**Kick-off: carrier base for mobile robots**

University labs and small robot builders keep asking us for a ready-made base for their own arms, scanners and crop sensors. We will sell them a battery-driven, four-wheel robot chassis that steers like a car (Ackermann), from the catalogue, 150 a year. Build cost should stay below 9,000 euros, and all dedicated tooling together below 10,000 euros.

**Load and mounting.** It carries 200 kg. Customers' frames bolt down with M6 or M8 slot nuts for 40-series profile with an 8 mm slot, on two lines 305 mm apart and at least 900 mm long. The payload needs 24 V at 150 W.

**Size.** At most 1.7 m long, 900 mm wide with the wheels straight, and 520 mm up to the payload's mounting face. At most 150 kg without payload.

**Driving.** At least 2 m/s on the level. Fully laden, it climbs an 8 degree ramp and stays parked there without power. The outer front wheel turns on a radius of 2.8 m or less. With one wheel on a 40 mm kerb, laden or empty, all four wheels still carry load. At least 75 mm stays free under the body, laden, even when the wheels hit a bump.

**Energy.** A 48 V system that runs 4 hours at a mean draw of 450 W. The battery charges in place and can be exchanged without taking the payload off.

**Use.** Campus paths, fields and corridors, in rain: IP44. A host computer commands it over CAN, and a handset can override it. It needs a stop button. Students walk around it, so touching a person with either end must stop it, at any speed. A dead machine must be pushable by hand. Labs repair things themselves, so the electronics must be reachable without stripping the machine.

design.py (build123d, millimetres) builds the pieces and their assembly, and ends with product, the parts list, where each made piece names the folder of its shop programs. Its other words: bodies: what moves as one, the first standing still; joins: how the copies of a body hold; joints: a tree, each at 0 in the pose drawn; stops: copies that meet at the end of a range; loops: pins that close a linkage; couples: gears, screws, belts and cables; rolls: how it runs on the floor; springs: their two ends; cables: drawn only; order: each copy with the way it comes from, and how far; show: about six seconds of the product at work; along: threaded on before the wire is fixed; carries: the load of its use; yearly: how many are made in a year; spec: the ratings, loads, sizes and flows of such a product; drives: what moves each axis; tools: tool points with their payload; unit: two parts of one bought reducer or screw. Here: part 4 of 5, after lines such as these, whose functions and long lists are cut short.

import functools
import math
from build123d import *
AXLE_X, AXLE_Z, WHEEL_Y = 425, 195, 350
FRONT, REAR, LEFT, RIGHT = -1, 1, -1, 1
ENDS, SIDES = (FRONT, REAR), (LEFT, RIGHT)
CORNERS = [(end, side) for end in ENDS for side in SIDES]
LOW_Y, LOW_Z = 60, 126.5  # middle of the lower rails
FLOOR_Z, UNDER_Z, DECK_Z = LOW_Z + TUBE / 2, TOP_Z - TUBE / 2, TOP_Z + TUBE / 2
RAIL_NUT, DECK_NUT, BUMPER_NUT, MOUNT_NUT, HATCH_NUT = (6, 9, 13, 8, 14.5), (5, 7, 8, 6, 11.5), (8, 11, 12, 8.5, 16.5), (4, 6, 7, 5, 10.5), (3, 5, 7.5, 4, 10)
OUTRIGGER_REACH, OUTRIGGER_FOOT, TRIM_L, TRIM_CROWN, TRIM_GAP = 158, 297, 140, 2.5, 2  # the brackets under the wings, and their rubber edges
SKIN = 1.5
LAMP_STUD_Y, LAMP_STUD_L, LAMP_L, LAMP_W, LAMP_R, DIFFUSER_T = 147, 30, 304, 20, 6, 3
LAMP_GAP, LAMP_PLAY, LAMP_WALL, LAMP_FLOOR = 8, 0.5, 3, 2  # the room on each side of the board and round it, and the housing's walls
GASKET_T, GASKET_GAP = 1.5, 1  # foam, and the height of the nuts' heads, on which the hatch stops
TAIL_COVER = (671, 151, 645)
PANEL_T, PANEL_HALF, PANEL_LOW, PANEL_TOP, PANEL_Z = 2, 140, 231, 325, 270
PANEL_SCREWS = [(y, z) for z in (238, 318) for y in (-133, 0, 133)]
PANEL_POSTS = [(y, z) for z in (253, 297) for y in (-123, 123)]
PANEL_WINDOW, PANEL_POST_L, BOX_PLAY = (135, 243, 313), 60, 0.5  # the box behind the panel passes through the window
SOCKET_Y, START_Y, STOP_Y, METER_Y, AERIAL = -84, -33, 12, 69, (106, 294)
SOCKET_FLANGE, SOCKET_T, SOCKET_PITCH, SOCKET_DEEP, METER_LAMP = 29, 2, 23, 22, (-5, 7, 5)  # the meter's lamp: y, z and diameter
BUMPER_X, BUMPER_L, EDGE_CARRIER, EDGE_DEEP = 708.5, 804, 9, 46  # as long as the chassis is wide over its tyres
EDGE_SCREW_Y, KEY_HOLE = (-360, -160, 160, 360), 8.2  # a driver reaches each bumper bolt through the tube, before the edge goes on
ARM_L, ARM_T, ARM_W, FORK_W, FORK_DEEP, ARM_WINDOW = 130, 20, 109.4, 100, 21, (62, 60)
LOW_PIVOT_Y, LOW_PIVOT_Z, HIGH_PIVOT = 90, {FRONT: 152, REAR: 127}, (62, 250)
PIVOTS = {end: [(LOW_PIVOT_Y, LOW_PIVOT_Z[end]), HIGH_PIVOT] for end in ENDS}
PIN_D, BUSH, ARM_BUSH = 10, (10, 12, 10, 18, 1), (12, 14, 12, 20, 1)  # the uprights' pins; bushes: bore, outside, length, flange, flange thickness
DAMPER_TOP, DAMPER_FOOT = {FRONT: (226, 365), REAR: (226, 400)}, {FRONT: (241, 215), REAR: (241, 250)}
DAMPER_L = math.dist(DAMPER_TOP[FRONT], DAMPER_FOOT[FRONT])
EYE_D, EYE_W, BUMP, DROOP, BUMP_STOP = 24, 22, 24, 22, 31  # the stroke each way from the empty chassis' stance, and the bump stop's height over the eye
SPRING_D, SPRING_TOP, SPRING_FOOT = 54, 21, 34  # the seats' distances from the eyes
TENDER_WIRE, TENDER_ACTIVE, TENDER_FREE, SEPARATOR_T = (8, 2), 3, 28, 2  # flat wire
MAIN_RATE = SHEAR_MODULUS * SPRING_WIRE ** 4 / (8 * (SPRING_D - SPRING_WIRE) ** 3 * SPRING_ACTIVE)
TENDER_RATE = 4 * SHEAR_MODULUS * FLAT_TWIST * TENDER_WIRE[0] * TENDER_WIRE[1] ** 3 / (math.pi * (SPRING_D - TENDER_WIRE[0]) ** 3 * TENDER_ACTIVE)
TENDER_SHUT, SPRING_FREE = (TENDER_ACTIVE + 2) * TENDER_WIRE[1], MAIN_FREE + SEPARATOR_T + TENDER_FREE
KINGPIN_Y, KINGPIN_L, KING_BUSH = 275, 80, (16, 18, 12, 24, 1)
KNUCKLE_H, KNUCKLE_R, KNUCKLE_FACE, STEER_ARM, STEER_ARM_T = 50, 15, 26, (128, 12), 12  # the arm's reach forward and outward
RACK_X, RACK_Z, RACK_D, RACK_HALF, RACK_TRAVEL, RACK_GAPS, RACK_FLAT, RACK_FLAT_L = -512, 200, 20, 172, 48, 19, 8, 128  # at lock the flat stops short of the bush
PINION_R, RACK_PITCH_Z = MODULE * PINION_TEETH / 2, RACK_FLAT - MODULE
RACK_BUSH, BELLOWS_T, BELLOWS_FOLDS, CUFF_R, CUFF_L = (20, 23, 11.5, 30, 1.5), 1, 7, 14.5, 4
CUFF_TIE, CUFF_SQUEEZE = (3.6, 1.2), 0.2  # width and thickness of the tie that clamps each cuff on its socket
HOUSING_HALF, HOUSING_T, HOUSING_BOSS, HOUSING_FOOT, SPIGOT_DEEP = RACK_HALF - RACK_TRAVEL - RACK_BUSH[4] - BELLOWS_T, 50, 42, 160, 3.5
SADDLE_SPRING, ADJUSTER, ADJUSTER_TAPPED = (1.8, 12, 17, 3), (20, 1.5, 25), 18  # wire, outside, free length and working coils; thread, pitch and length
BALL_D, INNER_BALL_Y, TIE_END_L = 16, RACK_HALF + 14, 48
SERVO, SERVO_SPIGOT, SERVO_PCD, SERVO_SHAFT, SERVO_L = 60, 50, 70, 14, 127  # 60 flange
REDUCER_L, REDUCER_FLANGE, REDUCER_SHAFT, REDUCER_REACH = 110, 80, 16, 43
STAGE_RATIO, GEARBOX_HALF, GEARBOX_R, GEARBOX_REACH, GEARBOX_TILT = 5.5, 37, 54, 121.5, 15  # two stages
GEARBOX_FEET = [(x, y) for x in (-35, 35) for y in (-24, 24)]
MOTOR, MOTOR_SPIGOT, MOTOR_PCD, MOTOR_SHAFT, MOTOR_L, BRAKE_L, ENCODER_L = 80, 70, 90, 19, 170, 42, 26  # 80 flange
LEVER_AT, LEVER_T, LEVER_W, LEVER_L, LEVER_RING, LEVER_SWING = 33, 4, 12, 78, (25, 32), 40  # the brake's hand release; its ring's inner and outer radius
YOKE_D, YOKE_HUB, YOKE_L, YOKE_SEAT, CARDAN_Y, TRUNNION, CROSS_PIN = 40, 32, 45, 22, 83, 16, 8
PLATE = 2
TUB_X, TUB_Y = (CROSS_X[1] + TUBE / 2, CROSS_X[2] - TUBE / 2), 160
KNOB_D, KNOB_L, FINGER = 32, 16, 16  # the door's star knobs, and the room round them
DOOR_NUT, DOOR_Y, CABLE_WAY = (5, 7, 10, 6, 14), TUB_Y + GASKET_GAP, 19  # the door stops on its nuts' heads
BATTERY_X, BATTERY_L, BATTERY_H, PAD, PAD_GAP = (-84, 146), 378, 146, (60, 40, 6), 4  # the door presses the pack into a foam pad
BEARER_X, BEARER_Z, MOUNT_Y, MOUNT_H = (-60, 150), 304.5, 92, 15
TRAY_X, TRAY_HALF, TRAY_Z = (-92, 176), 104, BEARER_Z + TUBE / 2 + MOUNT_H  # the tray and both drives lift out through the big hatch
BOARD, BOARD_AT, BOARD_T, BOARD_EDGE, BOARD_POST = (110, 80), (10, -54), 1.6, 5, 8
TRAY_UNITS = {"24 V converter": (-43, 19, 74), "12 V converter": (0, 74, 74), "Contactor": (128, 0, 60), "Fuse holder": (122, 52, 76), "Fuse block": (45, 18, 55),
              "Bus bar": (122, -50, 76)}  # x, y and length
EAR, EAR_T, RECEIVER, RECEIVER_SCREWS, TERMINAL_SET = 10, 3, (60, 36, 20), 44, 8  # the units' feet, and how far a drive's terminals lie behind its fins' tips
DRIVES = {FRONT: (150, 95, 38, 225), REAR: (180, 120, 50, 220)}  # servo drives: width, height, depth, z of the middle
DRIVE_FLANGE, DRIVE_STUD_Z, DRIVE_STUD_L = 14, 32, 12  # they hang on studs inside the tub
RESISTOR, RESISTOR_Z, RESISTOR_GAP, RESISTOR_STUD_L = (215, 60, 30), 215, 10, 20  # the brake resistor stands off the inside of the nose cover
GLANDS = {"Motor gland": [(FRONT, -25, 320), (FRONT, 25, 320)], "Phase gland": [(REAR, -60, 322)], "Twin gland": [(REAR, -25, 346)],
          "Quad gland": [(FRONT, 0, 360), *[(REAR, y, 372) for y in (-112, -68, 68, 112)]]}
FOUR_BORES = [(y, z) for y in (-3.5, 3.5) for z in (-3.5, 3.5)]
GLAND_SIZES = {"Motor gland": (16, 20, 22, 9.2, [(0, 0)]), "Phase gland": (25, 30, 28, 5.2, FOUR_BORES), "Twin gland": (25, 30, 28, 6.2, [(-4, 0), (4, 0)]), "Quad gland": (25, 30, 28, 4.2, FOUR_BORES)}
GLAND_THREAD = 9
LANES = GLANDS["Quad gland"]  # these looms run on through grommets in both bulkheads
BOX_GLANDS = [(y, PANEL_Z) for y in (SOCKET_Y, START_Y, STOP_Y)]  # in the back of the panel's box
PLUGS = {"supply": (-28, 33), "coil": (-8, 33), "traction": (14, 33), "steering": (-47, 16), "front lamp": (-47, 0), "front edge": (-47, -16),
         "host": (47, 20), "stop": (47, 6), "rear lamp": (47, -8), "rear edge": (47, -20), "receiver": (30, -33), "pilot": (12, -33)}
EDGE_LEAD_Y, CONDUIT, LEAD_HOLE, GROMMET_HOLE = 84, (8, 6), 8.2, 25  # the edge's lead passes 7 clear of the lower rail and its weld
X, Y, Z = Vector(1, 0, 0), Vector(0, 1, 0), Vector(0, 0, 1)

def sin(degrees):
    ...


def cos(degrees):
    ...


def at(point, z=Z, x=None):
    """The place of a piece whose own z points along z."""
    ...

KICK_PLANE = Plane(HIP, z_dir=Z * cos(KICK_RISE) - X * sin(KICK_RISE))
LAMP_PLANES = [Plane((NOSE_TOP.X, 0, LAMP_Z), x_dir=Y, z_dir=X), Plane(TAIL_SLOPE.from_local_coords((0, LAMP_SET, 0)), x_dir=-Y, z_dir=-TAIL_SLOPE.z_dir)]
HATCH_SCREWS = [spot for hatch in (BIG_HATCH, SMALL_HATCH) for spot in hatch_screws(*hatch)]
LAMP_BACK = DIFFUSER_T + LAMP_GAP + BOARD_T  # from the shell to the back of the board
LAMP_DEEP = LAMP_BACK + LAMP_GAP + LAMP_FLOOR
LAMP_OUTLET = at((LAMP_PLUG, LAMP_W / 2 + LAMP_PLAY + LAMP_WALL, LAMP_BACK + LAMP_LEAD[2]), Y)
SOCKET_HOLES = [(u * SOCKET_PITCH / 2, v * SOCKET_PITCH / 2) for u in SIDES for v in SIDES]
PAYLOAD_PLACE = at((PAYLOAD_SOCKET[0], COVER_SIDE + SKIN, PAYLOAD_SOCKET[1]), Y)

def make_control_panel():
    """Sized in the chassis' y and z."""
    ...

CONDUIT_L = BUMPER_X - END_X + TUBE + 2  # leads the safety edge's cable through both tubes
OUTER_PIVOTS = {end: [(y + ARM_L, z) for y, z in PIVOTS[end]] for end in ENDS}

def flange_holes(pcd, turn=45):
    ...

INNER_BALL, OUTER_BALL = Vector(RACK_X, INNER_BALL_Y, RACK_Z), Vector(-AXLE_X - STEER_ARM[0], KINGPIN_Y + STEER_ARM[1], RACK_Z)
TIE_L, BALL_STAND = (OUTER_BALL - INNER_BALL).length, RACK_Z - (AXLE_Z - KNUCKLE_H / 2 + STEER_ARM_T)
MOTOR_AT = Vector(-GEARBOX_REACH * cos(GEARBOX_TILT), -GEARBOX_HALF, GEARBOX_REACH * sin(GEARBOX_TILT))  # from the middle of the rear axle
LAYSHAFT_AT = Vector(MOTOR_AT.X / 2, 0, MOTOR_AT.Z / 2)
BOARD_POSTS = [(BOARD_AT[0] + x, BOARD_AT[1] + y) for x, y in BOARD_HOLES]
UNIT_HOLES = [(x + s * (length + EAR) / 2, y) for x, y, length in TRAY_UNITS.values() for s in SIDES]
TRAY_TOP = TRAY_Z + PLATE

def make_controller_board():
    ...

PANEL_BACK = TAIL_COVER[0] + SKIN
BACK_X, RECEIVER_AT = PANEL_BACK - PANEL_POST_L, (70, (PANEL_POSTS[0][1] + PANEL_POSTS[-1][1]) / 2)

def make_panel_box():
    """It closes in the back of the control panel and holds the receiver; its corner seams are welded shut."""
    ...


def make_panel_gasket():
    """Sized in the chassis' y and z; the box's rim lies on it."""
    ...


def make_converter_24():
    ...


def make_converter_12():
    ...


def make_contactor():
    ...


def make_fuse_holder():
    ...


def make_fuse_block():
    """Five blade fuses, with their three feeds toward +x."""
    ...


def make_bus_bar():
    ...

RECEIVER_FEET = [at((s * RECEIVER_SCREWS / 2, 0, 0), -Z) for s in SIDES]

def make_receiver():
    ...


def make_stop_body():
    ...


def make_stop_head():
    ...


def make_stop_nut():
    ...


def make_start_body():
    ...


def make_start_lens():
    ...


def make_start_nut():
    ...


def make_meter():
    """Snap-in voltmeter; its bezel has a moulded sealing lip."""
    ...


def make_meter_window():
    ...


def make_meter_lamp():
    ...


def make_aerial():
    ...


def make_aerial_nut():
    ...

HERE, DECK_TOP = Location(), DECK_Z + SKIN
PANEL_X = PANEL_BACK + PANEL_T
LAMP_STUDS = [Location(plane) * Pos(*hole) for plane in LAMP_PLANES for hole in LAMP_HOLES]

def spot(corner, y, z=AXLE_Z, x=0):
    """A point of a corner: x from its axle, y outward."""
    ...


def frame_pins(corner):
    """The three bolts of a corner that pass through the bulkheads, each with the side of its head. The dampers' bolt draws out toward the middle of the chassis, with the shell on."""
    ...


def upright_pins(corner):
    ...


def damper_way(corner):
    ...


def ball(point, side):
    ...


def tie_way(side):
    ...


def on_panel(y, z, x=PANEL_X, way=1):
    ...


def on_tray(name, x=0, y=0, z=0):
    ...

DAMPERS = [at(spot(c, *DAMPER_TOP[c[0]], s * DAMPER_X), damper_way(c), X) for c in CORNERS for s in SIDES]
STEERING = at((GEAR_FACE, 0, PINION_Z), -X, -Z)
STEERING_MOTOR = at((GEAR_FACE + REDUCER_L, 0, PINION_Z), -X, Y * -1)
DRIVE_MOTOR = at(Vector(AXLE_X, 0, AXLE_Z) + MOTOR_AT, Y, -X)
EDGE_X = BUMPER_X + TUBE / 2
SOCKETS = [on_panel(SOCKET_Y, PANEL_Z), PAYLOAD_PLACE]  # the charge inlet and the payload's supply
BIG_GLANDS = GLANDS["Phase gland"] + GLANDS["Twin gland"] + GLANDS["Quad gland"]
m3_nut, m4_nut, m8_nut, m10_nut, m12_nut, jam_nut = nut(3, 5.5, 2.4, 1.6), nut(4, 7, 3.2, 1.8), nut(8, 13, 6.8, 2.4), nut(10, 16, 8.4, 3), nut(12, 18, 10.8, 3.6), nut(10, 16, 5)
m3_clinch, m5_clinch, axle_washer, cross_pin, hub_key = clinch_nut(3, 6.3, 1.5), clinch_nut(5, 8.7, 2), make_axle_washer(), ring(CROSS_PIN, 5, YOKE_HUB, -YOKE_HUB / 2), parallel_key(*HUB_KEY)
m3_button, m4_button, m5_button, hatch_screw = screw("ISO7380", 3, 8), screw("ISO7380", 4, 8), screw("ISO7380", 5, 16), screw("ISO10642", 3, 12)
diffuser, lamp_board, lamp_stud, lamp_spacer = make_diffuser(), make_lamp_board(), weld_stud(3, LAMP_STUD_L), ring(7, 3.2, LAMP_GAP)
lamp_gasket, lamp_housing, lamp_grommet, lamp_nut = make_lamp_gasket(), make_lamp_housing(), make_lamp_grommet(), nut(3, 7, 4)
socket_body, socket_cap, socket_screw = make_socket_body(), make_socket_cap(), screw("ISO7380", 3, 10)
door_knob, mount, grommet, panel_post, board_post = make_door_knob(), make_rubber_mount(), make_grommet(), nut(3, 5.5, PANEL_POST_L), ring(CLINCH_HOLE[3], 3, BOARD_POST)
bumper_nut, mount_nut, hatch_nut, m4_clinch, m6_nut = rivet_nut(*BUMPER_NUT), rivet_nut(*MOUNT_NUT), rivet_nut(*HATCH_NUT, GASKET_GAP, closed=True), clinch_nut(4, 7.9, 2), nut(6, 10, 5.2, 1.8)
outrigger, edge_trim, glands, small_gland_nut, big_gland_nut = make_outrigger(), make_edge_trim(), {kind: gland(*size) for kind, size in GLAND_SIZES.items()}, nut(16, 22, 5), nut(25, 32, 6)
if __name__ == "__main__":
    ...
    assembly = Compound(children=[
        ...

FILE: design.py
        Pos(on_tray("24 V converter")) * make_converter_24(),  # 24 V converter-1
        Pos(on_tray("12 V converter")) * make_converter_12(),  # 12 V converter-1
        Pos(on_tray("Contactor")) * make_contactor(),  # Contactor-1
        Pos(on_tray("Fuse holder")) * make_fuse_holder(),  # Fuse holder-1
        Pos(on_tray("Fuse block")) * make_fuse_block(),  # Fuse block-1
        Pos(on_tray("Bus bar")) * make_bus_bar(),  # Bus bar-1
        *[Pos(x, y, TRAY_TOP + EAR_T) * m4_button for x, y in UNIT_HOLES],  # Unit screw
        *[at((x, y, TRAY_Z), -Z) * m4_clinch for x, y in UNIT_HOLES],  # Unit nut
        *[Pos(x, y, TRAY_Z) * board_post for x, y in BOARD_POSTS],  # Board standoff
        Pos(*BOARD_AT, TRAY_Z + BOARD_POST) * make_controller_board(),  # Controller board-1
        *[Pos(x, y, TRAY_Z + BOARD_POST + BOARD_T) * m3_button for x, y in BOARD_POSTS],  # Board screw
        *[Location(plane) * diffuser for plane in LAMP_PLANES],  # Diffuser
        *[Location(plane) * Pos(0, 0, LAMP_BACK) * Rot(180, 0, 0) * lamp_board for plane in LAMP_PLANES],  # Lamp board
        *[Location(plane) * lamp_gasket for plane in LAMP_PLANES],  # Lamp gasket
        *[Location(plane) * lamp_housing for plane in LAMP_PLANES],  # Lamp housing
        *[Location(plane) * LAMP_OUTLET * lamp_grommet for plane in LAMP_PLANES],  # Lamp grommet
        *[place * lamp_stud for place in LAMP_STUDS],  # Lamp stud
        *[place * Pos(0, 0, z) * lamp_spacer for z in (DIFFUSER_T, LAMP_BACK) for place in LAMP_STUDS],  # Lamp spacer
        *[place * Pos(0, 0, LAMP_DEEP) * lamp_nut for place in LAMP_STUDS],  # Lamp nut
        on_panel(0, 0, PANEL_BACK) * make_control_panel(),  # Control panel-1
        on_panel(0, 0, PANEL_BACK - GASKET_T) * make_panel_gasket(),  # Panel gasket-1
        *[on_panel(*hole) * m3_button for hole in PANEL_SCREWS],  # Panel screw
        *[on_panel(*hole, TAIL_COVER[0], -1) * m3_clinch for hole in PANEL_SCREWS],  # Panel nut
        *[on_panel(*hole, BACK_X) * panel_post for hole in PANEL_POSTS],  # Panel standoff
        *[on_panel(*hole, x, way) * m3_button for x, way in ((PANEL_X, 1), (BACK_X - PLATE, -1)) for hole in PANEL_POSTS],  # Standoff screw
        HERE * make_panel_box(),  # Panel box-1
        *[on_panel(*hole, BACK_X - PLATE, -1) * glands["Quad gland"] for hole in BOX_GLANDS],  # Box gland
        *[on_panel(*hole, BACK_X) * big_gland_nut for hole in BOX_GLANDS],  # Box gland nut
        on_panel(*RECEIVER_AT, BACK_X) * make_receiver(),  # Radio receiver-1
        *[on_panel(RECEIVER_AT[0] + s * RECEIVER_SCREWS / 2, RECEIVER_AT[1], BACK_X - PLATE, -1) * m4_button for s in SIDES],  # Receiver screw
        on_panel(STOP_Y, PANEL_Z) * make_stop_body(),  # Stop button body-1
        on_panel(STOP_Y, PANEL_Z) * make_stop_head(),  # Stop button head-1
        on_panel(STOP_Y, PANEL_Z) * make_stop_nut(),  # Stop button nut-1
        on_panel(START_Y, PANEL_Z) * make_start_body(),  # Start button body-1
        on_panel(START_Y, PANEL_Z) * make_start_lens(),  # Start button lens-1
        on_panel(START_Y, PANEL_Z) * make_start_nut(),  # Start button nut-1
        SOCKETS[0] * socket_body,  # Socket-1
        SOCKETS[0] * socket_cap,  # Socket cap-1
        SOCKETS[1] * socket_body,  # Payload socket-1
        SOCKETS[1] * socket_cap,  # Payload socket cap-1
        *[place * Pos(*hole, SOCKET_T) * socket_screw for place in SOCKETS for hole in SOCKET_HOLES],  # Socket screw
        *[place * at((*hole, -wall), -Z) * m3_nut for place, wall in zip(SOCKETS, (PANEL_T, SKIN)) for hole in SOCKET_HOLES],  # Socket nut
        on_panel(METER_Y, PANEL_Z) * make_meter(),  # Voltmeter-1
        on_panel(METER_Y, PANEL_Z) * make_meter_window(),  # Voltmeter window-1
        on_panel(METER_Y, PANEL_Z) * Pos(*METER_LAMP[:2]) * make_meter_lamp(),  # Voltmeter lamp-1
        on_panel(*AERIAL) * make_aerial(),  # Aerial-1
        on_panel(*AERIAL) * make_aerial_nut(),  # Aerial nut-1
    ])


# ================================================================ Product
def thread(male, diameter, start, end, pitch=None):
    coarse = {3: 0.5, 4: 0.7, 5: 0.8, 6: 1, 8: 1.25, 10: 1.5, 12: 1.75}
    return {"male": male, "d": diameter, "pitch": pitch or coarse[diameter], "from": tuple(Vector(start)), "to": tuple(Vector(end))}


def tapped(places, diameter, depth):
    return [thread(False, diameter, place.position, (place * Pos(0, 0, -depth)).position) for place in places]


def along_z(male, diameter, start, end, pitch=None):
    return [thread(male, diameter, (0, 0, start), (0, 0, end), pitch)]


def made(material, finish, *names, **more):
    return {name: {"folder": name.lower().replace(" ", "_"), "material": material, "finish": finish, **more} for name in names}


def standard(size, *names, finish=None):
    return {name: {"bought": size, **({"finish": finish} if finish else {})} for name in names}


def unit(what, material, finish, grams, threads=()):
    return {"bought": what, "material": material, "finish": finish, "grams": grams, **({"threads": threads} if threads else {})}


STEEL, SHEET, BAR, PANEL = "mild steel S235", "steel DC01", "aluminium 6061-T6", "aluminium 5052-H32"
BLACK, PALE, DARK, BRIGHT, ANODISED = "#19191b paint", "#d5d9e2 paint", "blackened steel", "zinc steel", "#1b1b1d anodised aluminium"
BLACK_ZINC = "#242528 zinc steel"
COIL_OVER = (f"coil-over damper, {DAMPER_L + DROOP:.0f} between eyes when extended, stroke {BUMP + DROOP}, main spring {MAIN_RATE:.1f} N/mm in series with a tender spring of "
             f"{TENDER_RATE:.1f} N/mm that closes at {TENDER_RATE * (TENDER_FREE - TENDER_SHUT):.0f} N, free length {SPRING_FREE}")
STEER_SERVO = "brushless servo motor 48 V 400 W, 1.27 N m at 3000 rpm, 60 flange, IP65, with batteryless multi-turn absolute encoder"
STEER_GEAR = "planetary reducer 50:1 for a 60 flange motor, round output flange 80, keyed shaft 16, 36 N m rated, 72 N m peak"
DRIVE_SERVO = "brushless servo motor 48 V 1500 W, 4.8 N m at 3000 rpm, 3600 rpm at most, 80 flange, IP65, with 4096 line encoder and 8 N m spring-applied brake 48 V with a latching hand release, whose microswitch opens the coil's circuit"
DRIVE_GEAR, HALF_SHAFT = f"differential gearbox {STAGE_RATIO ** 2:g}:1, 300 N m, oil filled, with lip seals", "telescopic cardan shaft 40, bores 20, 150 N m"
WHEEL_BEARING, PINION_BEARING, NOSE_BEARING = "sealed ball bearing 6204-2RS, 20 x 47 x 14", "sealed ball bearing 6005-2RS, 25 x 47 x 12", "sealed ball bearing 6805-2RS, 25 x 37 x 7"
INNER_JOINT, OUTER_JOINT = "axial ball joint M12 with M10 tie rod", "tie rod end M10 with ball stud"
STOP, START = "mushroom stop switch for a 22 mm hole, IP65, fluted 30 mm head, twist release, 2 NC", "push button 19 mm, IP65, latching, 5 A, lit red 48 V"
INLET, OUTLET = "flanged charge inlet 20 mm, 3 poles, 25 A, shrouded contacts, IP67, with gasket and dust cap", "flanged socket 20 mm, 5 poles, 10 A, IP67, potted back, with gasket and dust cap"
METER, WHIP = "snap-in panel voltmeter 8 to 100 V with charge lamp, IP65 front", "stub aerial 2.4 GHz with sealed bulkhead socket"
GLAND_INSERTS = {"Motor gland": ("for one lead of 5 to 10", 6), "Phase gland": ("insert for four cores of 4.5 to 5.2", 16), "Twin gland": ("split insert for two leads of 3.5 to 6", 16),
                 "Quad gland": ("split insert for four leads of 2.5 to 4, with blanking pins", 16)}
GLAND_UNITS = {kind: unit(f"sealed gland M{GLAND_SIZES[kind][0]} x 1.5, IP68, {insert}", "pa6", "black plastic", grams, along_z(True, GLAND_SIZES[kind][0], 0, -GLAND_THREAD, 1.5))
               for kind, (insert, grams) in GLAND_INSERTS.items()}

PIECES = {
    **made(STEEL, BLACK, "Lower rail", "Upper rail", "End tube", "Cross tube", "Post", "Tray bearer", "Outrigger", "Front bulkhead", "Rear bulkhead", "Cradle", "Bumper tube", "Bumper arm", "Bumper plate", "Battery guide"),
    **made(SHEET, BLACK, "Tub", "Left tub side", "Right tub side", "Bay end", "Battery door"),
    **made(SHEET, PALE, "Top skin", "Left pod", "Right pod", "Front skirt", "Rear skirt", "Tail lip", "Nose band", "Tail band", "Nose cover", "Tail cover"),
    **made(PANEL, PALE, "Big hatch", "Small hatch", "Control panel"),
    **made(PANEL, "aluminium", "Tray", "Panel box"),
    **made("aluminium 6063-T6", "aluminium", "Payload rail"),
    **made(BAR, ANODISED, "Wishbone", "Front upright", "Rear upright", "Rack housing", "Inner damper spacer", "Outer damper spacer", "Lamp housing"),
    **made(BAR, "aluminium", "Front hub"), **made("steel C45", BRIGHT, "Rear hub"), **made(BAR, "polished aluminium", "Hub cap"),
    **made("stainless steel 304", "stainless steel", "Pivot sleeve"), **made("phosphor bronze", "bronze", "Rack saddle"),
    **made("steel C45", BLACK_ZINC, "Left knuckle", "Right knuckle"), **made("steel C45", DARK, "Axle washer"),
    **made("alloy steel 42CrMo4", BLACK_ZINC, "Stub axle", "Rear axle"), **made("alloy steel 42CrMo4", DARK, "Pinion", "Rack"),  # from quenched and tempered bar
    **made("foam", "black rubber", "Big gasket", "Small gasket", "Door gasket", "Lamp gasket", "Panel gasket"),  # soft closed-cell EPDM, 35 kPa at 25 %, adhesive on one side
    **made(STEEL, DARK, "Inner bearing spacer", "Outer bearing spacer"),
    **made("acrylic", "#3cf5f5 plastic", "Diffuser"),
    **made("FR4", "green plastic", "Controller board"), **made("FR4", "white plastic", "Lamp board"),
    **standard("ISO7380 M6x45", "Rail screw"), **standard("ISO10642 M3x12", "Hatch screw"), **standard("ISO7380 M5x16", "Deck screw", "Cover screw"),
    **standard("ISO7380 M5x30", "Foot screw", finish=BLACK_ZINC), **standard("ISO7380 M5x10", "Edge screw", finish=BLACK_ZINC), **standard("ISO7380 M10x25", "Wheel bolt", finish=BLACK_ZINC),
    **standard("ISO7380 M4x8", "Unit screw", "Receiver screw", finish=BLACK_ZINC), **standard("ISO7380 M3x8", "Panel screw", "Standoff screw", "Board screw"),
    **standard("ISO4762 M8x25", "Bumper bolt", finish=BLACK_ZINC), **standard("ISO4762 M10x20", "Gearbox bolt", finish=BLACK_ZINC), **standard("ISO4762 M6x16", "Stub screw", finish=BLACK_ZINC),
    **standard("ISO4762 M6x20", "Drive motor screw", finish=BLACK_ZINC), **standard("ISO4762 M6x65", "Housing screw", finish=BLACK_ZINC), **standard("ISO4762 M5x16", "Reducer screw", "Steering motor screw", finish=BLACK_ZINC),
    **standard("ISO4762 M8x130", "Frame pin", finish=BLACK_ZINC), **standard("ISO7380 M3x10", "Socket screw"), **standard("ISO4762 M3x8", "Cap screw"), **standard("ISO4035 M10", "Tie rod nut"),
    **standard("ISO10511 M3", "Socket nut"), **standard("ISO10511 M4", "Tray nut", "Drive nut"), **standard("ISO4032 M4", "Resistor nut"), **standard("ISO7040 M8", "Upright pin nut", finish=BLACK_ZINC),
    **standard("ISO7040 M6", "Housing nut", finish=BLACK_ZINC), **standard("ISO7040 M10", "Ball stud nut"), **standard("ISO7040 M12", "Kingpin nut", "Axle nut"),
    **standard("CLINCH M3", "Panel nut"), **standard("CLINCH M4", "Unit nut"), **standard("CLINCH M5", "Foot nut"), **standard("STANDOFF M3x8", "Board standoff"),
    **{f"{name} {part} ring": unit(what, "bearing steel 100Cr6", "steel", grams * share) for part, share in (("inner", 1), ("outer", 2))
       for name, what, grams in (("Bearing", WHEEL_BEARING, 35), ("Pinion bearing", PINION_BEARING, 26), ("Nose bearing", NOSE_BEARING, 7))},
    "Frame pin nut": unit("all-metal lock nut ISO 7042 M8", "steel", BLACK_ZINC, 5, along_z(False, 8, 0, 8)),
    "Upright pin": unit("shoulder screw 10 x 100, M8, ISO 7379, hardened stainless", "stainless steel 420", "stainless steel", 76, along_z(True, 8, 0, -13)),
    "Kingpin": unit("shoulder screw 16 x 80, M12, ISO 7379, hardened stainless", "stainless steel 420", "stainless steel", 176, along_z(True, 12, 0, -18)),
    "Saddle spring": unit("compression spring {} x {}, free length {}, {} working coils, ground ends, 34 N/mm".format(*SADDLE_SPRING), "spring steel", "steel", 3),
    "Saddle screw": unit("flat point set screw DIN 913 M20 x 1.5 x 25", "steel", BLACK_ZINC, 54, along_z(True, ADJUSTER[0], 0, -ADJUSTER[2], ADJUSTER[1])),
    "Saddle nut": unit("thin nut ISO 8675 M20 x 1.5", "steel", BLACK_ZINC, 36, along_z(False, ADJUSTER[0], 0, 10, ADJUSTER[1])),
    **{name: unit(f"flanged plain bush {size[0]} x {size[1]} x {size[2]}, flange {size[3]}, plastic", "filled pa6 with solid lubricant", "dark grey plastic", grams)
       for name, size, grams in (("Wishbone bush", ARM_BUSH, 1), ("Upright bush", BUSH, 0.7), ("Kingpin bush", KING_BUSH, 1.3), ("Rack bush", RACK_BUSH, 2.3))},
    **{name: unit(f"rivet nut M{size[0]}, {head}, hole {size[1]}", "mild steel", BRIGHT, grams, along_z(False, size[0], -size[3], -size[4]))
       for name, size, head, grams in (("Rail nut", RAIL_NUT, "flat head", 4), ("Hatch nut", HATCH_NUT, "flat head and closed end", 1.4), ("Deck nut", DECK_NUT, "small countersunk head", 1.6),
                                       ("Cover nut", DECK_NUT, "small countersunk head", 1.6), ("Bumper nut", BUMPER_NUT, "small countersunk head", 5), ("Mount nut", MOUNT_NUT, "small countersunk head", 1),
                                       ("Door nut", DOOR_NUT, "flat head and closed end", 3))},
    **GLAND_UNITS, "Box gland": GLAND_UNITS["Quad gland"],
    "Small gland nut": unit("gland lock nut M16 x 1.5", "pa6", "black plastic", 1.5, along_z(False, 16, 0, 5, 1.5)),
    **{name: unit("gland lock nut M25 x 1.5", "pa6", "black plastic", 3, along_z(False, 25, 0, 6, 1.5)) for name in ("Big gland nut", "Box gland nut")},
    "Edge trim": unit(f"self-gripping rubber U edge trim, a clip for 4 mm plate, cut to {TRIM_L}", "rubber EPDM", "black rubber", 8),
    "Battery pad": unit("soft self-adhesive foam pad {} x {} x {}".format(*PAD), "foam", "black rubber", 2),
    "Lead conduit": unit(f"PVC tube 8 x 6, cut to {CONDUIT_L:g}", "pvc", "black plastic", 3),
    "Rack bellows": unit("steering rack bellows, flange 34, cuff 25, 16 to 113 long", "rubber", "black rubber", 25),
    "Bellows tie": unit(f"cable tie {CUFF_TIE[0]} x 140, 180 N, weatherproof, as a boot clip", "pa6", "black plastic", 0.6),
    "Circlip": unit("bore circlip DIN 472 47 x 1.75, groove 49.5 x 1.85", "spring steel", DARK, 6.5),
    "Hub key": unit("parallel key DIN 6885 A 6 x 6 x 50", "steel C45", "steel", 14),
    "Pinion key": unit("parallel key DIN 6885 A 5 x 5 x 36", "steel C45", "steel", 7),
    "Yoke pin": unit("heavy spring pin ISO 8752, 8 x 32", "spring steel", DARK, 8),
    "Foot spacer": unit("aluminium spacer M5 x 20", "aluminium", ANODISED, 3),
    "Lamp spacer": unit(f"spacer sleeve M3 x {LAMP_GAP}, nylon", "pa6", "white plastic", 0.3),
    "Lamp nut": unit("sealing nut M3 with a silicone seal in its face", "stainless steel", "stainless steel", 1, along_z(False, 3, 0, 4)),
    "Lamp grommet": unit("sealing grommet, hole 6, for a lead of 3.5 and a 3 mm wall", "rubber EPDM", "black rubber", 0.3),
    **{name: unit(f"weld stud M{size} x {length}", "mild steel", "steel", grams, along_z(True, size, 1, length))
       for name, size, length, grams in (("Lamp stud", 3, LAMP_STUD_L, 1.6), ("Drive stud", 4, DRIVE_STUD_L, 1.2), ("Resistor stud", 4, RESISTOR_STUD_L, 2))},
    "Resistor spacer": unit(f"spacer sleeve 12 x 5.7 x {RESISTOR_GAP}", "stainless steel", "stainless steel", 7),
    "Panel standoff": unit(f"hexagon standoff M3 x {PANEL_POST_L}", "brass", "nickel", 10, along_z(False, 3, 0, 10) + along_z(False, 3, PANEL_POST_L, PANEL_POST_L - 10)),
    "Thumb screw": unit(f"star knob {KNOB_D} with a stainless stud M5 x {KNOB_L}", "pa6", "black plastic", 14, along_z(True, 5, 0, -KNOB_L)),
    "Rubber mount": unit("rubber buffer type A 15 x 15, M4", "rubber NR", "black rubber", 8, along_z(True, 4, 0, -10) + along_z(True, 4, MOUNT_H, MOUNT_H + 10)),
    "Grommet": unit("open snap grommet, hole 25, bore 19, for 4 mm plate", "rubber", "black rubber", 3),
    "Safety edge": unit("safety contact edge 25 x 46 x 804 on an aluminium carrier, normally closed contact chain, IP65", "rubber EPDM", "#232426 rubber", 643, tapped([at((0, y, 0), -X) for y in EDGE_SCREW_Y], 5, EDGE_CARRIER)),
    "Tyre": unit("pneumatic road tyre 4.00-8, tubeless, 390 x 104, 230 kg", "rubber NR", "black rubber", 2300),
    "Rim": {**unit("cast alloy drop-centre rim 8 x 2.15, 4 x M10 on 100, bore 60, with angled valve", "aluminium A356", "aluminium", 1200), "inside": "black paint"},
    "Damper body": unit(COIL_OVER, "steel", "#55585c paint", 230), "Damper rod": unit(COIL_OVER, "steel", "chrome", 120), "Damper spring": unit(COIL_OVER, "spring steel", "black paint", 330),
    "Steering motor": unit(STEER_SERVO, "aluminium", BLACK, 1050), "Steering rotor": unit(STEER_SERVO, "steel", "steel", 350),
    "Steering reducer": unit(STEER_GEAR, "steel", BLACK, 900, tapped([at((0, 0, -REDUCER_L), -Z) * hole for hole in flange_holes(SERVO_PCD)], 5, 15)),
    "Reducer input": unit(STEER_GEAR, "steel", "steel", 100), "Reducer output": unit(STEER_GEAR, "steel", "steel", 350),
    "Inner joint socket": unit(INNER_JOINT, "steel", BRIGHT, 70, along_z(True, 12, RACK_HALF - INNER_BALL_Y, RACK_HALF - INNER_BALL_Y - 15)),
    "Tie rod": unit(INNER_JOINT, "steel", DARK, 75, along_z(True, 10, 40, TIE_L - TIE_END_L + 22)),
    "Tie rod end": unit(OUTER_JOINT, "steel", BRIGHT, 75, tapped([at((-TIE_END_L, 0, 0), -X)], 10, 30)),
    "Ball stud": unit(OUTER_JOINT, "steel", BRIGHT, 40, along_z(True, 10, -BALL_STAND - STEER_ARM_T + 2, -BALL_STAND - 26)),
    "Differential gearbox": unit(DRIVE_GEAR, "aluminium", BLACK, 2100, tapped([at((x, y, FLOOR_Z - AXLE_Z), -Z) for x, y in GEARBOX_FEET], 10, 19) + tapped([at(MOTOR_AT, -Y) * hole for hole in flange_holes(MOTOR_PCD)], 6, 15)),
    **{name: unit(DRIVE_GEAR, "steel", "steel", grams) for name, grams in (("Gearbox input", 230), ("Gearbox layshaft", 820), ("Differential cage", 1250), ("Gearbox output", 160))},
    "Drive motor": unit(DRIVE_SERVO, "aluminium", BLACK, 2700), "Drive rotor": unit(DRIVE_SERVO, "steel", "steel", 1400),
    "Motor brake": unit(DRIVE_SERVO, "steel", BLACK, 800), "Brake lever": unit(DRIVE_SERVO, "steel", BLACK, 70), "Motor encoder": unit(DRIVE_SERVO, "aluminium", BLACK, 150),
    "Shaft yoke": unit(HALF_SHAFT, "steel", DARK, 220), "Shaft cross": unit(HALF_SHAFT, "steel", "steel", 45), "Shaft sleeve": unit(HALF_SHAFT, "steel", DARK, 370), "Shaft spline": unit(HALF_SHAFT, "steel", DARK, 270),
    "Battery": unit("LiFePO4 battery pack 48 V 40 Ah, 100 A, with protection board, thermistor and keyed plug", "steel", "#2a3f66 paint", 15000),
    "Traction drive": unit("servo drive 48 V, 40 A rated, 80 A peak, CAN, brake chopper, brake output with a supply of its own and open-circuit trip, enable and two limit inputs", "aluminium", ANODISED, 1200),
    "Steering drive": unit("servo drive 48 V, 12 A rated, 20 A peak, CAN, enable input", "aluminium", ANODISED, 500),
    "Brake resistor": unit("aluminium-cased brake resistor 2.5 Ohm, 300 W, 1500 W for 10 s, IP65, with thermal cut-out", "aluminium", "aluminium", 650),
    "24 V converter": unit("DC converter 48 V to 24 V, 10 A, potted, with on/off input", "aluminium", "aluminium", 270),
    "12 V converter": unit("DC converter 48 V to 12 V, 10 A, potted, with on/off input", "aluminium", "aluminium", 270),
    "Contactor": unit("DC contactor 100 A, coil 12 V 0.3 A, with timed precharge", "pa6", "black plastic", 190),
    "Fuse holder": unit("bolt-down fuse holder with 60 A fuse, 58 V", "pa6", "red plastic", 50),
    "Fuse block": unit("blade fuse block 58 V, five ways on three feeds, with fuses of 7.5, 2, 20, 15 and 10 A", "pa6", "red plastic", 70),
    "Bus bar": unit("two-pole bus bar 150 A, 2 x 5 terminals", "pa6", "grey plastic", 120),
    "Radio receiver": unit("radio control receiver 2.4 GHz, 12 V, serial output", "abs", "black plastic", 30, tapped(RECEIVER_FEET, 4, 8)),
    "Stop button body": unit(STOP, "pa6", "grey plastic", 35, along_z(True, 22, 0, -14, 1.5)), "Stop button head": unit(STOP, "pa6", "#c8202a plastic", 9),
    "Stop button nut": unit(STOP, "pa6", "grey plastic", 4, along_z(False, 22, -PANEL_T, -PANEL_T - 5, 1.5)),
    "Start button body": unit(START, "stainless steel", "chrome", 18, along_z(True, 19, 0, -16, 1)), "Start button lens": unit(START, "pc", "#ff5a5a plastic", 1),
    "Start button nut": unit(START, "brass", "nickel", 3, along_z(False, 19, -PANEL_T, -PANEL_T - 3, 1)),
    **{name: unit(what, "zinc", "chrome", 35, along_z(True, 22, 5, 12, 1)) for name, what in (("Socket", INLET), ("Payload socket", OUTLET))},
    **{name: unit(what, "pa6", "black plastic", 6, along_z(False, 22, 5, 12, 1)) for name, what in (("Socket cap", INLET), ("Payload socket cap", OUTLET))},
    "Voltmeter": unit(METER, "abs", "black plastic", 20), "Voltmeter window": unit(METER, "acrylic", "#5a0a10 plastic", 2), "Voltmeter lamp": unit(METER, "acrylic", "#b4f060 plastic", 0.1),
    "Aerial": unit(WHIP, "tpe", "black plastic", 8, along_z(True, 6, 0, -11, 0.75)), "Aerial nut": unit(WHIP, "brass", "nickel", 1, along_z(False, 6, -PANEL_T, -PANEL_T - 2.5, 0.75)),
}


def names(piece, *numbers):
    return [f"{piece}-{n}" for n in numbers or [1]]


def every(piece, count):
    return names(piece, *range(1, count + 1))


def share(piece, k, count=1):
    """The k-th share of a piece's copies, from 0."""
    return names(piece, *range(k * count + 1, (k + 1) * count + 1))


def ones(*pieces, k=0):
    return [f"{piece}-{k + 1}" for piece in pieces]


def put(copies, way=Z, travel=40, **more):
    return {"put": copies, "from": tuple(Vector(way)), "travel": travel, **more}


def group(name, first, *steps):
    """Built on the bench, starting from its first copies."""
    return {"group": name, "steps": [{"put": first}, *steps]}


def joint(name, kind, parent, child, point, axis, span=None, **more):
    return {"name": name, "type": kind, "on": parent, "moves": child, "at": tuple(point), "axis": tuple(axis), **({"range": span} if span else {}), **more}

def flange_screws(piece, place):
    """The four screws of the steering motor's flange are laid into its corner flutes from the side."""
    return [{"put": ones(piece, k=k), "path": [[20, 0, 0], tuple((place * hole).position - place.position)]} for k, hole in enumerate(flange_holes(SERVO_PCD))]


def socket_steps(piece, k, way, *nuts_way):
    return [put(ones(piece), way), put(share("Socket screw", k, 4), way, 12), {"put": share("Socket nut", k, 4), "path": [tuple(way * -25), *nuts_way]}, put(ones(f"{piece} cap"), way, 15)]


def arm_angle(stroke):
    """How far the wishbones have risen when the dampers are shorter by stroke."""
    angle = 0.0
    for _ in range(20):
        foot = (DAMPER_FOOT[FRONT][0] + ARM_L * (cos(angle) - 1), DAMPER_FOOT[FRONT][1] + ARM_L * sin(angle))
        angle += math.degrees((math.dist(DAMPER_TOP[FRONT], foot) - DAMPER_L + stroke) / ARM_L)
    return round(angle, 2)


BODIES, JOINS, JOINTS, LOOPS, STOPS, SPRINGS = {"frame": ["Lower rail-1"]}, [], [], [], [], []


def join(how, some, others):
    JOINS.extend([a, b, how] for a in some for b in others)


def join_pairs(how, some, others):
    JOINS.extend([a, b, how] for a, b in zip(some, others))


# ---- The welded frame (MIG), the bumpers, and the shell (TIG, ground flush)
# Shell, covers, frame plates and rails are too long for the tumbler: their free edges and slots are brushed round to 0.3 by hand, after any welding and before the coat
# Each pair of bulkheads is bolted up on six pivot sleeves while it is welded, which sets its gap and lines up its holes
LOWER, UPPER, SIDE_PLATES = every("Lower rail", 2), every("Upper rail", 2), ones("Left tub side", "Right tub side")
BULKHEADS = every("Front bulkhead", 2) + every("Rear bulkhead", 2)
join("weld", every("End tube", 2) + BULKHEADS + ones("Cradle", "Tub"), LOWER)
join("weld", every("Cross tube", 4) + BULKHEADS, UPPER)
join_pairs("weld", every("Post", 2) * 2, LOWER + names("Cross tube", 2, 2))
join("weld", ones("Tub") + every("Tray bearer", 2), SIDE_PLATES)
join("weld", ones("Tub"), names("Cross tube", 2, 3))
join("weld", every("Battery guide", 2) + every("Drive stud", 8), ones("Tub"))
join("weld", every("Resistor stud", 4), ones("Nose cover"))
for k in range(2):
    join("weld", share("Outrigger", k, 2), [SIDE_PLATES[k], UPPER[k]])
join_pairs("weld", SIDE_PLATES + ones("Bay end"), UPPER + SIDE_PLATES[:1])
join_pairs("weld", every("Bumper arm", 4) * 2, every("Bumper plate", 4) + names("Bumper tube", 1, 1, 2, 2))
SHELL_SIDES = ones("Left pod", "Right pod") + every("Front skirt", 2) + every("Rear skirt", 2)
join("weld", SHELL_SIDES + ones("Nose band", "Tail lip"), ones("Top skin"))
join("weld", every("Front skirt", 2), ones("Nose band"))
join("weld", every("Rear skirt", 2), ones("Tail band"))
join_pairs("weld", every("Lamp stud", 4), names("Nose band", 1, 1) + names("Tail band", 1, 1))
join_pairs("crimp", every("Rail nut", 8), [UPPER[0]] * 4 + [UPPER[1]] * 4)
join_pairs("crimp", every("Deck nut", 4) + every("Cover nut", 4), every("Cross tube", 4) + names("Cross tube", 1, 1, 4, 4))
join_pairs("glue", every("Lead conduit", 2), every("Bumper tube", 2))  # bedded in sealant
join_pairs("crimp", every("Bumper nut", 8) + every("Mount nut", 4), names("End tube", *[1] * 4, *[2] * 4) + names("Tray bearer", 1, 1, 2, 2))
join("crimp", every("Hatch nut", len(HATCH_SCREWS)), ones("Top skin"))
join("glue", ones("Big gasket", "Small gasket"), ones("Top skin"))
join("glue", ones("Battery pad"), ones("Bay end"))
join("glue", ones("Panel gasket"), ones("Control panel"))
join_pairs("glue", every("Diffuser", 2) + every("Lamp gasket", 2), ones("Nose band", "Tail band") * 2)
join_pairs("snap", every("Lamp grommet", 2), every("Lamp housing", 2))
join_pairs("clamp", every("Edge trim", 4), every("Outrigger", 4))
join("press", every("Panel nut", len(PANEL_SCREWS)), ones("Tail cover"))
join("crimp", every("Door nut", 2), SIDE_PLATES[1:])
join("glue", ones("Door gasket"), SIDE_PLATES[1:])
join("press", every("Board standoff", 4) + every("Unit nut", len(UNIT_HOLES)), ones("Tray"))
join_pairs("press", every("Foot nut", 4), names("Nose cover", 1, 1) + names("Tail cover", 1, 1))
join_pairs("snap", every("Grommet", 2 * len(LANES)), BULKHEADS[:2] + BULKHEADS[2:] * (len(LANES) - 1))
join("glue", ones("Voltmeter window", "Voltmeter lamp"), ones("Voltmeter"))
join("snap", ones("Voltmeter"), ones("Control panel"))

# Every screw that goes into a tapped hole or a plain nut gets medium thread locker, which also seals it; the axle nuts take 45 N m and the pivot bolts 15.
ORDER = [
    {"put": LOWER[:1]}, put(names("End tube", 1), -X), put(LOWER[1:]), put(names("End tube", 2), X), put(ones("Cradle"), -Z), put(BULKHEADS), put(ones("Tub")),
    put(every("Battery guide", 2)), *[put(share("Drive stud", k, 4), -X * end, 15) for k, end in enumerate(ENDS)],
    put(SIDE_PLATES[:1], -Y), put(every("Tray bearer", 2), Y), put(SIDE_PLATES[1:], Y), put(ones("Bay end"), -Y), put(every("Post", 2), -X), put(UPPER), put(every("Cross tube", 4)),
    *[put(share("Outrigger", k, 2), Y * s) for k, s in enumerate(SIDES)],
    put(every("Rail nut", 8) + every("Deck nut", 4) + every("Mount nut", 4), Z, 20), *[put(share("Cover nut", k, 2) + share("Bumper nut", k, 4), X * end, 20) for k, end in enumerate(ENDS)],
    put(every("Door nut", 2) + ones("Door gasket"), Y, 20), put(every("Edge trim", 4), Z, 15), put(ones("Battery pad"), Y), put(every("Grommet", 2 * len(LANES)), X, 10),
    *[{"put": ones(kind, k=k), "path": [[45 * end, 0, 0], [0, 0, 150]]} for kind, holes in GLANDS.items() for k, (end, _, _) in enumerate(holes)],
    *[put(ones(nuts, k=k), -X * end, 10) for nuts, holes in (("Small gland nut", GLANDS["Motor gland"]), ("Big gland nut", BIG_GLANDS)) for k, (end, _, _) in enumerate(holes)],
    {"put": ones("Steering drive"), "path": [[26, 0, 0], [0, 0, 260]]}, put(share("Drive nut", 0, 4), X, 12),
    {"put": ones("Traction drive"), "path": [[-26, 0, 0], [0, 0, 280]]}, put(share("Drive nut", 1, 4), -X, 12),
]

# ---- Rear drive: two stages of 5.5 to 1 turn the differential's cage
BODIES.update({"differential": ones("Differential cage"), "layshaft": ones("Gearbox layshaft"), "drive rotor": ones("Drive rotor", "Gearbox input"), "brake lever": ones("Brake lever")})
JOINTS += [joint("drive", "hinge", "frame", "differential", (AXLE_X, 0, AXLE_Z), -Y), joint("layshaft", "hinge", "frame", "layshaft", Vector(AXLE_X, 0, AXLE_Z) + LAYSHAFT_AT, -Y),
           joint("drive rotor", "hinge", "frame", "drive rotor", DRIVE_MOTOR.position, -Y),
           joint("brake release", "hinge", "frame", "brake lever", (DRIVE_MOTOR * Pos(0, 0, -MOTOR_L - LEVER_AT)).position, Y, [0, LEVER_SWING], holds_by=ones("Brake lever", "Motor brake"))]
STOPS += [{"joint": "brake release", "at": angle, "between": ones("Brake lever", "Motor brake")} for angle in (0, LEVER_SWING)]
join("press", ones("Gearbox input"), ones("Drive rotor"))
ORDER += [{"put": ones("Differential gearbox", "Gearbox input", "Gearbox layshaft", "Differential cage") + every("Gearbox output", 2), "path": [[0, 0, 60], [25, 0, 0], [0, 0, 240]]},
          put(every("Gearbox bolt", 4), -Z, 25)]

# ---- Steering gear
PINION_TURN = round(math.degrees(RACK_TRAVEL / PINION_R), 1)
PINION_RINGS = {part: ones(f"Pinion bearing {part} ring", f"Nose bearing {part} ring") for part in ("inner", "outer")}
BODIES["pinion"] = ones("Pinion", "Pinion key", "Reducer output") + PINION_RINGS["inner"]
BODIES["steering rotor"] = ones("Steering rotor", "Reducer input")
BODIES["rack"] = ones("Rack") + every("Inner joint socket", 2) + every("Rack bellows", 2) + every("Bellows tie", 2)
JOINTS += [joint("steering", "hinge", "frame", "pinion", STEERING.position, X, [-PINION_TURN, PINION_TURN]), joint("steering rotor", "hinge", "frame", "steering rotor", STEERING.position, X),
           joint("rack", "slide", "frame", "rack", (RACK_X, 0, RACK_Z), Y, [-RACK_TRAVEL, RACK_TRAVEL])]
STOPS += [{"joint": "rack", "at": -side * RACK_TRAVEL, "between": ones("Inner joint socket", "Rack bush", k=k)} for k, side in enumerate(SIDES)]
SPRINGS += [{"copy": copy, "from": ["frame", (RACK_X, s * HOUSING_HALF, RACK_Z)], "to": ["rack", tuple(ball(INNER_BALL, s))]} for copy, s in zip(every("Rack bellows", 2), SIDES)]
join("press", every("Rack bush", 2) + PINION_RINGS["outer"], ones("Rack housing"))
join("press", PINION_RINGS["inner"][:1], ones("Pinion"))
join_pairs("press", every("Rack bellows", 2), every("Inner joint socket", 2))
join_pairs("clamp", every("Bellows tie", 2), every("Rack bellows", 2))
join("press", ones("Reducer input"), ones("Steering rotor"))
ORDER += [
    group("reducer", ones("Steering reducer", "Reducer input", "Reducer output"), put(ones("Pinion key"), -Z, 10)),
    group("pinion", ones("Pinion"), put([rings[0] for rings in PINION_RINGS.values()], X, 15)),
    group("steering gear", ones("Rack housing"), put([rings[1] for rings in PINION_RINGS.values()], X, 50),
          *[put(ones(piece, k=k), Y * s, 80) for k, s in enumerate(SIDES) for piece in ("Rack bellows", "Rack bush")], put(ones("Rack"), Y, 380), put(["@pinion"], X, 50), put(["@reducer"], X, 50),
          put(every("Reducer screw", 4), X, 115), *[put(ones(piece), -Z) for piece in ("Rack saddle", "Saddle spring", "Saddle screw", "Saddle nut")],
          *[step for k, s in enumerate(SIDES) for step in (put(ones("Inner joint socket", "Tie rod", k=k), Y * s, 20), put(ones("Tie rod nut", k=k), tie_way(s), 32))],
          {"put": every("Bellows tie", 2), "in_place": "tied"}),
    put(["@steering gear"], -X, 260), put(every("Housing screw", 4), -X, 70), put(every("Housing nut", 4), X, 15),
    {"put": ones("Steering motor", "Steering rotor"), "path": [[45, 0, 0], [0, 0, 260]]}, *flange_screws("Steering motor screw", STEERING_MOTOR),
]

# ---- The four corners
for k, corner in enumerate(CORNERS):
    end, side = corner
    name, out, n = f"{'front' if end == FRONT else 'rear'} {'left' if side == LEFT else 'right'}", Y * side, k % 2
    low, high, upright, tubes, rods, wheel = (f"{name} {part}" for part in ("lower arm", "upper arm", "upright", "dampers", "damper rods", "wheel"))
    arms, block = share("Wishbone", k, 2), ones("Front upright" if end == FRONT else "Rear upright", k=n)
    arm_bushes, block_bushes = share("Wishbone bush", k, 4), share("Upright bush", k, 4)
    pins, pin_nuts, block_pins, block_nuts = (share(piece, k, 3) for piece in ("Frame pin", "Frame pin nut", "Upright pin", "Upright pin nut"))
    sleeves, spacers = share("Pivot sleeve", k, 3), share("Outer damper spacer", k, 2)
    cylinders, pistons, coils = (share(piece, k, 2) for piece in ("Damper body", "Damper rod", "Damper spring"))
    inner, outer, hub = share("Bearing inner ring", k, 2), share("Bearing outer ring", k, 2), ones("Front hub" if end == FRONT else "Rear hub", k=n)
    inside, outside = inner + ones("Inner bearing spacer", "Axle washer", "Axle nut", k=k), outer + ones("Outer bearing spacer", "Circlip", k=k)
    for j, arm in enumerate((low, high)):
        BODIES[arm] = [arms[j], *arm_bushes[2 * j:2 * j + 2], block_pins[j], block_nuts[j]]
        join("press", arm_bushes[2 * j:2 * j + 2], [arms[j]])
    BODIES[upright], BODIES[tubes], BODIES[rods] = block + block_bushes + [block_pins[2], block_nuts[2]], cylinders + coils, pistons
    BODIES[wheel] = hub + ones("Hub cap", "Rim", "Tyre", k=k) + share("Wheel bolt", k, 4) + share("Cap screw", k, 3)
    join("press", block_bushes, block)
    join("press", ones("Tyre", k=k), ones("Rim", k=k))
    top, travel = spot(corner, *DAMPER_TOP[end]), [arm_angle(-DROOP), arm_angle(BUMP)]
    JOINTS += [joint(f"{name} suspension", "hinge", "frame", low, spot(corner, *PIVOTS[end][0]), X * side, travel, holds_by=[coils[0], pistons[0]]),
               joint(high, "hinge", "frame", high, spot(corner, *HIGH_PIVOT), X * side),
               joint(upright, "hinge", low, upright, spot(corner, *OUTER_PIVOTS[end][0]), X * side), joint(tubes, "hinge", "frame", tubes, top, X * side),
               joint(rods, "slide", tubes, rods, top, damper_way(corner), [-DROOP, BUMP])]
    LOOPS += [{"between": [high, upright], "at": tuple(spot(corner, *OUTER_PIVOTS[end][1])), "axis": tuple(X)}, {"between": [rods, upright], "at": tuple(spot(corner, *DAMPER_FOOT[end])), "axis": tuple(X)}]
    STOPS += [{"joint": f"{name} suspension", "at": angle, "between": [pistons[0], cylinders[0]]} for angle in travel]
    SPRINGS += [{"copy": coil, "from": [tubes, tuple((place * Pos(0, 0, -SPRING_TOP)).position)], "to": [upright, tuple((place * Pos(0, 0, SPRING_FOOT - DAMPER_L)).position)]}
                for coil, place in zip(coils, DAMPERS[2 * k:])]
    press_bearings = [put([inner[0], outer[0]], out, 70), put(ones("Outer bearing spacer", k=k), out, 60), put(ones("Inner bearing spacer", k=k), out, 60), put([inner[1], outer[1]], out), put(ones("Circlip", k=k), out, 20)]
    bushed = lambda bushes: [put(bushes[::2], -X, 12), put(bushes[1::2], X, 12)]
    hub_nut = [put(ones("Axle washer", k=k), out, 25), put(ones("Axle nut", k=k), out, 20), put(ones("Hub cap", k=k), out, 20), put(share("Cap screw", k, 3), out, 22)]
    if end == FRONT:
        knuckle, tie, arm_piece, stub = f"{name} knuckle", f"{name} tie rod", ones("Left knuckle" if side == LEFT else "Right knuckle"), ones("Stub axle", k=n)
        king_bushes = share("Kingpin bush", n, 2)
        BODIES[upright] += ones("Kingpin", "Kingpin nut", k=n)
        BODIES[knuckle] = arm_piece + king_bushes + stub + share("Stub screw", n, 4) + inside + ones("Ball stud", "Ball stud nut", k=n)
        BODIES[tie] = ones("Tie rod", "Tie rod nut", "Tie rod end", k=n)
        BODIES[wheel] += outside
        join("press", king_bushes, arm_piece)
        join("press", outer, hub)
        JOINTS += [joint(f"{name} kingpin", "hinge", upright, knuckle, spot(corner, KINGPIN_Y), Z), joint(wheel, "hinge", knuckle, wheel, spot(corner, WHEEL_Y), -Y),
                   joint(tie, "ball", "rack", tie, ball(INNER_BALL, side), tie_way(side))]
        LOOPS.append({"between": [tie, knuckle], "type": "ball", "at": tuple(ball(OUTER_BALL, side)), "axis": tuple(Z)})
        ORDER += [group(f"{name} hub", hub, *press_bearings),
                  group(knuckle, arm_piece, put(king_bushes[:1], -Z, 15), put(king_bushes[1:], Z, 15), put(stub, out, 10), put(share("Stub screw", n, 4), out, 20),
                        put(ones("Tie rod end", "Ball stud", k=n), Z, 30), put(ones("Ball stud nut", k=n), -Z, 18)),
                  group(upright, block, *bushed(block_bushes))]
        join("snap", ones("Circlip", k=k), hub)
        after = [put([f"@{knuckle}"], tie_way(side), 70), put(ones("Kingpin", k=n), Z, 100), put(ones("Kingpin nut", k=n), -Z, 22), put([f"@{name} hub"], out, 70), *hub_nut]
    else:
        drive, first, sleeve_body, spline, second = (f"{name} {part}" for part in ("drive", "inner cross", "shaft sleeve", "shaft spline", "outer cross"))
        yokes, crosses, yoke_pins, axle = share("Shaft yoke", n, 2), share("Shaft cross", n, 2), share("Yoke pin", n, 2), ones("Rear axle", k=n)
        BODIES[upright] += outside
        BODIES[wheel] += axle + inside + ones("Hub key", k=n) + [yokes[1], yoke_pins[1]]
        BODIES.update({drive: ones("Gearbox output", k=n) + [yokes[0], yoke_pins[0]], first: crosses[:1], sleeve_body: ones("Shaft sleeve", k=n), spline: ones("Shaft spline", k=n), second: crosses[1:]})
        join("press", outer, block)
        join("press", inner, axle)
        join("snap", ones("Circlip", k=k), block)
        join_pairs("press", yoke_pins, yokes)
        near, far = spot(corner, CARDAN_Y), spot(corner, CARDAN_Y + ARM_L)
        JOINTS += [joint(drive, "hinge", "frame", drive, near, -Y), joint(first, "hinge", drive, first, near, X), joint(sleeve_body, "hinge", first, sleeve_body, near, Z),
                   joint(spline, "slide", sleeve_body, spline, far, out, [-8, 8]), joint(second, "hinge", spline, second, far, Z), joint(wheel, "hinge", upright, wheel, spot(corner, WHEEL_Y), -Y)]
        LOOPS += [{"between": [second, wheel], "at": tuple(far + X * s * TRUNNION), "axis": tuple(X)} for s in SIDES]
        ORDER += [put(yokes + crosses + ones("Shaft sleeve", "Shaft spline", k=n), out, 30), {"put": yoke_pins[:1], "path": [[36, 0, 0], [0, 0, 60]]},
                  group(upright, block, *bushed(block_bushes), *press_bearings, {"put": axle, "from": tuple(-out), "travel": 130}, {"put": ones("Hub key", k=n), "path": [[4, 0, 0], tuple(out * 80)]}, put(hub, out, 80), *hub_nut)]
        after = [put(yoke_pins[1:], X, 45)]
    for j, arm in enumerate((low, high)):
        ORDER += [group(arm, [arms[j]], *bushed(arm_bushes[2 * j:2 * j + 2]), put([sleeves[j]], X, 115)), put([f"@{arm}"], out, 190)]
    fasten = lambda bolts, nuts, ways, js, travel: [step for j in js for step in (put([bolts[j]], X * ways[j][1], travel), put([nuts[j]], -X * ways[j][1], 15))]
    ORDER += [*fasten(pins, pin_nuts, frame_pins(corner), (0, 1), 135), put([f"@{upright}"], out, 80), *fasten(block_pins, block_nuts, upright_pins(corner), (0, 1), 115), *after,
              group(tubes, sleeves[2:], put(ones("Inner damper spacer", k=k), X, 90), *[put([cylinders[j], pistons[j], coils[j]], X * s) for j, s in enumerate(SIDES)],
                    *[put([spacers[j]], X * s, 10) for j, s in enumerate(SIDES)]), put([f"@{tubes}"], out, 60),
              *fasten(pins, pin_nuts, frame_pins(corner), (2,), 135), *fasten(block_pins, block_nuts, upright_pins(corner), (2,), 115)]

# ---- Electrics, covers, bumpers, shell and wheels
TRAY_PARTS = ones(*TRAY_UNITS)
ORDER += [
    put(ones("Drive motor", "Drive rotor", "Motor brake", "Brake lever", "Motor encoder"), -Y, 60), put(every("Drive motor screw", 4), -Y, 24),
    put(every("Rubber mount", 4), Z, 15),
    group("tray", ones("Tray"), put(every("Board standoff", 4), -Z, 12), put(every("Unit nut", len(UNIT_HOLES)), -Z, 10), put(TRAY_PARTS), put(every("Unit screw", len(UNIT_HOLES)), Z, 12),
          put(ones("Controller board")), put(every("Board screw", 4), Z, 10)),
    put(["@tray"], Z, 110), put(every("Tray nut", 4), Z, 12),
    group("panel box", ones("Panel box"), put(ones("Radio receiver"), X, 70), put(every("Receiver screw", 2), -X, 12), put(every("Box gland", 3), -X, 15), put(every("Box gland nut", 3), X, 70)),
    group("panel", ones("Control panel"), put(ones("Stop button body", "Stop button head"), X, 45), put(ones("Start button body", "Start button lens"), X), *socket_steps("Socket", 0, X),
          put(ones("Voltmeter", "Voltmeter window", "Voltmeter lamp"), X), put(ones("Aerial"), X), put(ones("Stop button nut", "Start button nut", "Aerial nut"), -X, 45), put(ones("Panel gasket"), -X, 45),
          put(every("Panel standoff", 4), -X, 10), put(share("Standoff screw", 0, 4), X, 12), put(["@panel box"], -X, 70), put(share("Standoff screw", 1, 4), -X, 12)),
]
COVER_STEPS = {FRONT: [put(copies, X, 25) for copies in (every("Resistor stud", 4), every("Resistor spacer", 4), ones("Brake resistor"), every("Resistor nut", 4))],
               REAR: [put(every("Panel nut", len(PANEL_SCREWS)), -X, 10), *socket_steps("Payload socket", 1, Y, (-100, 0, 0))]}
for k, end in enumerate(ENDS):
    away, cover, bumper = X * end, ("nose cover", "tail cover")[k], ("front bumper", "rear bumper")[k]
    ORDER += [group(bumper, ones("Bumper tube", k=k), put(share("Bumper arm", k, 2), -away), put(share("Bumper plate", k, 2), -away), put(ones("Lead conduit", k=k), away, 125)),
              put([f"@{bumper}"], away), put(share("Bumper bolt", k, 4), away, 30), put(ones("Safety edge", k=k), away), put(share("Edge screw", k, len(EDGE_SCREW_Y)), -away),
              group(cover, ones(cover.capitalize()), put(share("Foot nut", k, 2), Z, 10), *COVER_STEPS[end]),
              put([f"@{cover}"], away, 120), put(share("Cover screw", k, 2), away, 14), put(share("Foot spacer", k, 2), away), put(share("Foot screw", k, 2), -Z, 55)]
ORDER += [
    put(["@panel"], X, 100), put(every("Panel screw", len(PANEL_SCREWS)), X, 12),
    *[group(f"lamp housing {k + 1}", ones("Lamp housing", k=k), put(ones("Lamp grommet", k=k), plane.y_dir, 10)) for k, plane in enumerate(LAMP_PLANES)],
    group("shell", ones("Top skin"), put(ones("Tail lip"), KICK_PLANE.z_dir), put(ones("Left pod", "Right pod"), -Z, 100), put(ones("Nose band"), -X), put(ones("Tail band"), X, 60),
          *[put(ones("Front skirt", "Rear skirt", k=k), Y * s - Z * 0.5) for k, s in enumerate(SIDES)],
          *[put(share("Lamp stud", k, 2), plane.z_dir, 10) for k, plane in enumerate(LAMP_PLANES)], put(every("Hatch nut", len(HATCH_SCREWS)), Z, 16),
          *[put(copies, plane.z_dir, 32) for k, plane in enumerate(LAMP_PLANES)
            for copies in (ones("Diffuser", k=k), ones("Lamp gasket", k=k), share("Lamp spacer", k, 2), ones("Lamp board", k=k), share("Lamp spacer", k + 2, 2), [f"@lamp housing {k + 1}"], share("Lamp nut", k, 2))]),
    # A bead of non-setting sealant on the four tubes round the tub closes it against the skin; it is no piece here
    put(["@shell"], Z, 150), put(every("Deck screw", 4), Z, 14), put(ones("Big gasket", "Small gasket")), put(ones("Big hatch", "Small hatch")), put(every("Hatch screw", len(HATCH_SCREWS)), Z, 15),
    put(every("Payload rail", 2)), put(every("Rail screw", 8), Z, 65),
    put(ones("Battery"), Y, 400), put(ones("Battery door"), Y, 60), put(every("Thumb screw", 2), Y, 20),
]
for k, (end, side) in enumerate(CORNERS):
    ORDER += [group(f"wheel {k + 1}", ones("Rim", k=k), put(ones("Tyre", k=k), Y * side, 110)), put([f"@wheel {k + 1}"], Y * side, 110), put(share("Wheel bolt", k, 4), Y * side, 30)]


# ================================================================ Wiring
def cable(diameter, colour, *corners):
    """A cable along straight runs, with bends of a little over three diameters' radius between them."""
    points = [Vector(p) for p in corners]
    ways = [(b - a).normalized() for a, b in zip(points, points[1:])]
    path = [(points[0], ways[0])]
    for corner, before, after in zip(points[1:], ways, ways[1:]):
        reach = 3.2 * diameter * math.tan(math.radians(before.get_angle(after) / 2))
        path += [(corner - before * reach, before), (corner + after * reach, after)]
    return {"d": diameter, "finish": f"{colour} rubber", "through": [["frame", tuple(p), tuple(way)] for p, way in path + [(points[-1], ways[-1])]]}


def rise(point, z):
    return Vector(point.X, point.Y, z)


def jumper(diameter, colour, start, z, end, *via):
    """Up from one terminal, across at the height z, and down to another."""
    return cable(diameter, colour, start, rise(start, z), *[(*p, z) for p in via], rise(end, z), end)


def on_drive(end, k, y=0):
    """The k-th terminal block of a servo drive, from the left."""
    width, height, deep, z = DRIVES[end]
    return Vector(TUB_X[end > 0] - end * (PLATE + deep - TERMINAL_SET), (k - 2) * width / 6 + y, z + height / 2 + 10)


def plug(name):
    return Vector(BOARD_AT[0] + PLUGS[name][0], BOARD_AT[1] + PLUGS[name][1], TRAY_Z + BOARD_POST + BOARD_T)


def way_out(kind, k, bore):
    """(y, z) of a bore of the k-th gland of its kind."""
    return tuple(a + b for a, b in zip(GLANDS[kind][k][1:], GLAND_SIZES[kind][4][bore]))


def to_tail(start, z, way, *via):
    """Up to the height z, out through a gland in the tub's rear wall, and on through the grommets in the rear bulkheads."""
    return [start, rise(start, z), *[(*p, z) for p in via], (225, *way), (500, *way)]


def to_nose(start, z, way, *via):
    return [start, rise(start, z), *[(*p, z) for p in via], (-120, *way), (-510, *way)]


def to_motor(diameter, colour, start, end, kind, k, bore, x, *via):
    """Up from a drive, out through a gland as far as x, and down to a motor's socket."""
    y, z = way_out(kind, k, bore)
    points = [(x, y, z), *via]
    return cable(diameter, colour, start, rise(start, z), *points, rise(end, points[-1][2]), end)


def to_fitting(y, bore, deep, turn_x):
    """In through a bore of the gland in the panel's box, and on to the back of the fitting before it."""
    way = (y + FOUR_BORES[bore][0], PANEL_Z + FOUR_BORES[bore][1])
    return [(turn_x, *way), (PANEL_X - deep, *way)]


def to_payload(x, z, y):
    end = (PAYLOAD_PLACE * Pos(x, -z, -SOCKET_DEEP)).position
    return [(560, y, end.Z), (end.X, y, end.Z), end]


def to_edge(end):
    y = -end * EDGE_LEAD_Y
    return [(end * 570, -end * 120, 330), (end * 570, -end * 120, 220), (end * 585, y, 170), (end * 585, y, LOW_Z), (end * EDGE_X, y, LOW_Z)]
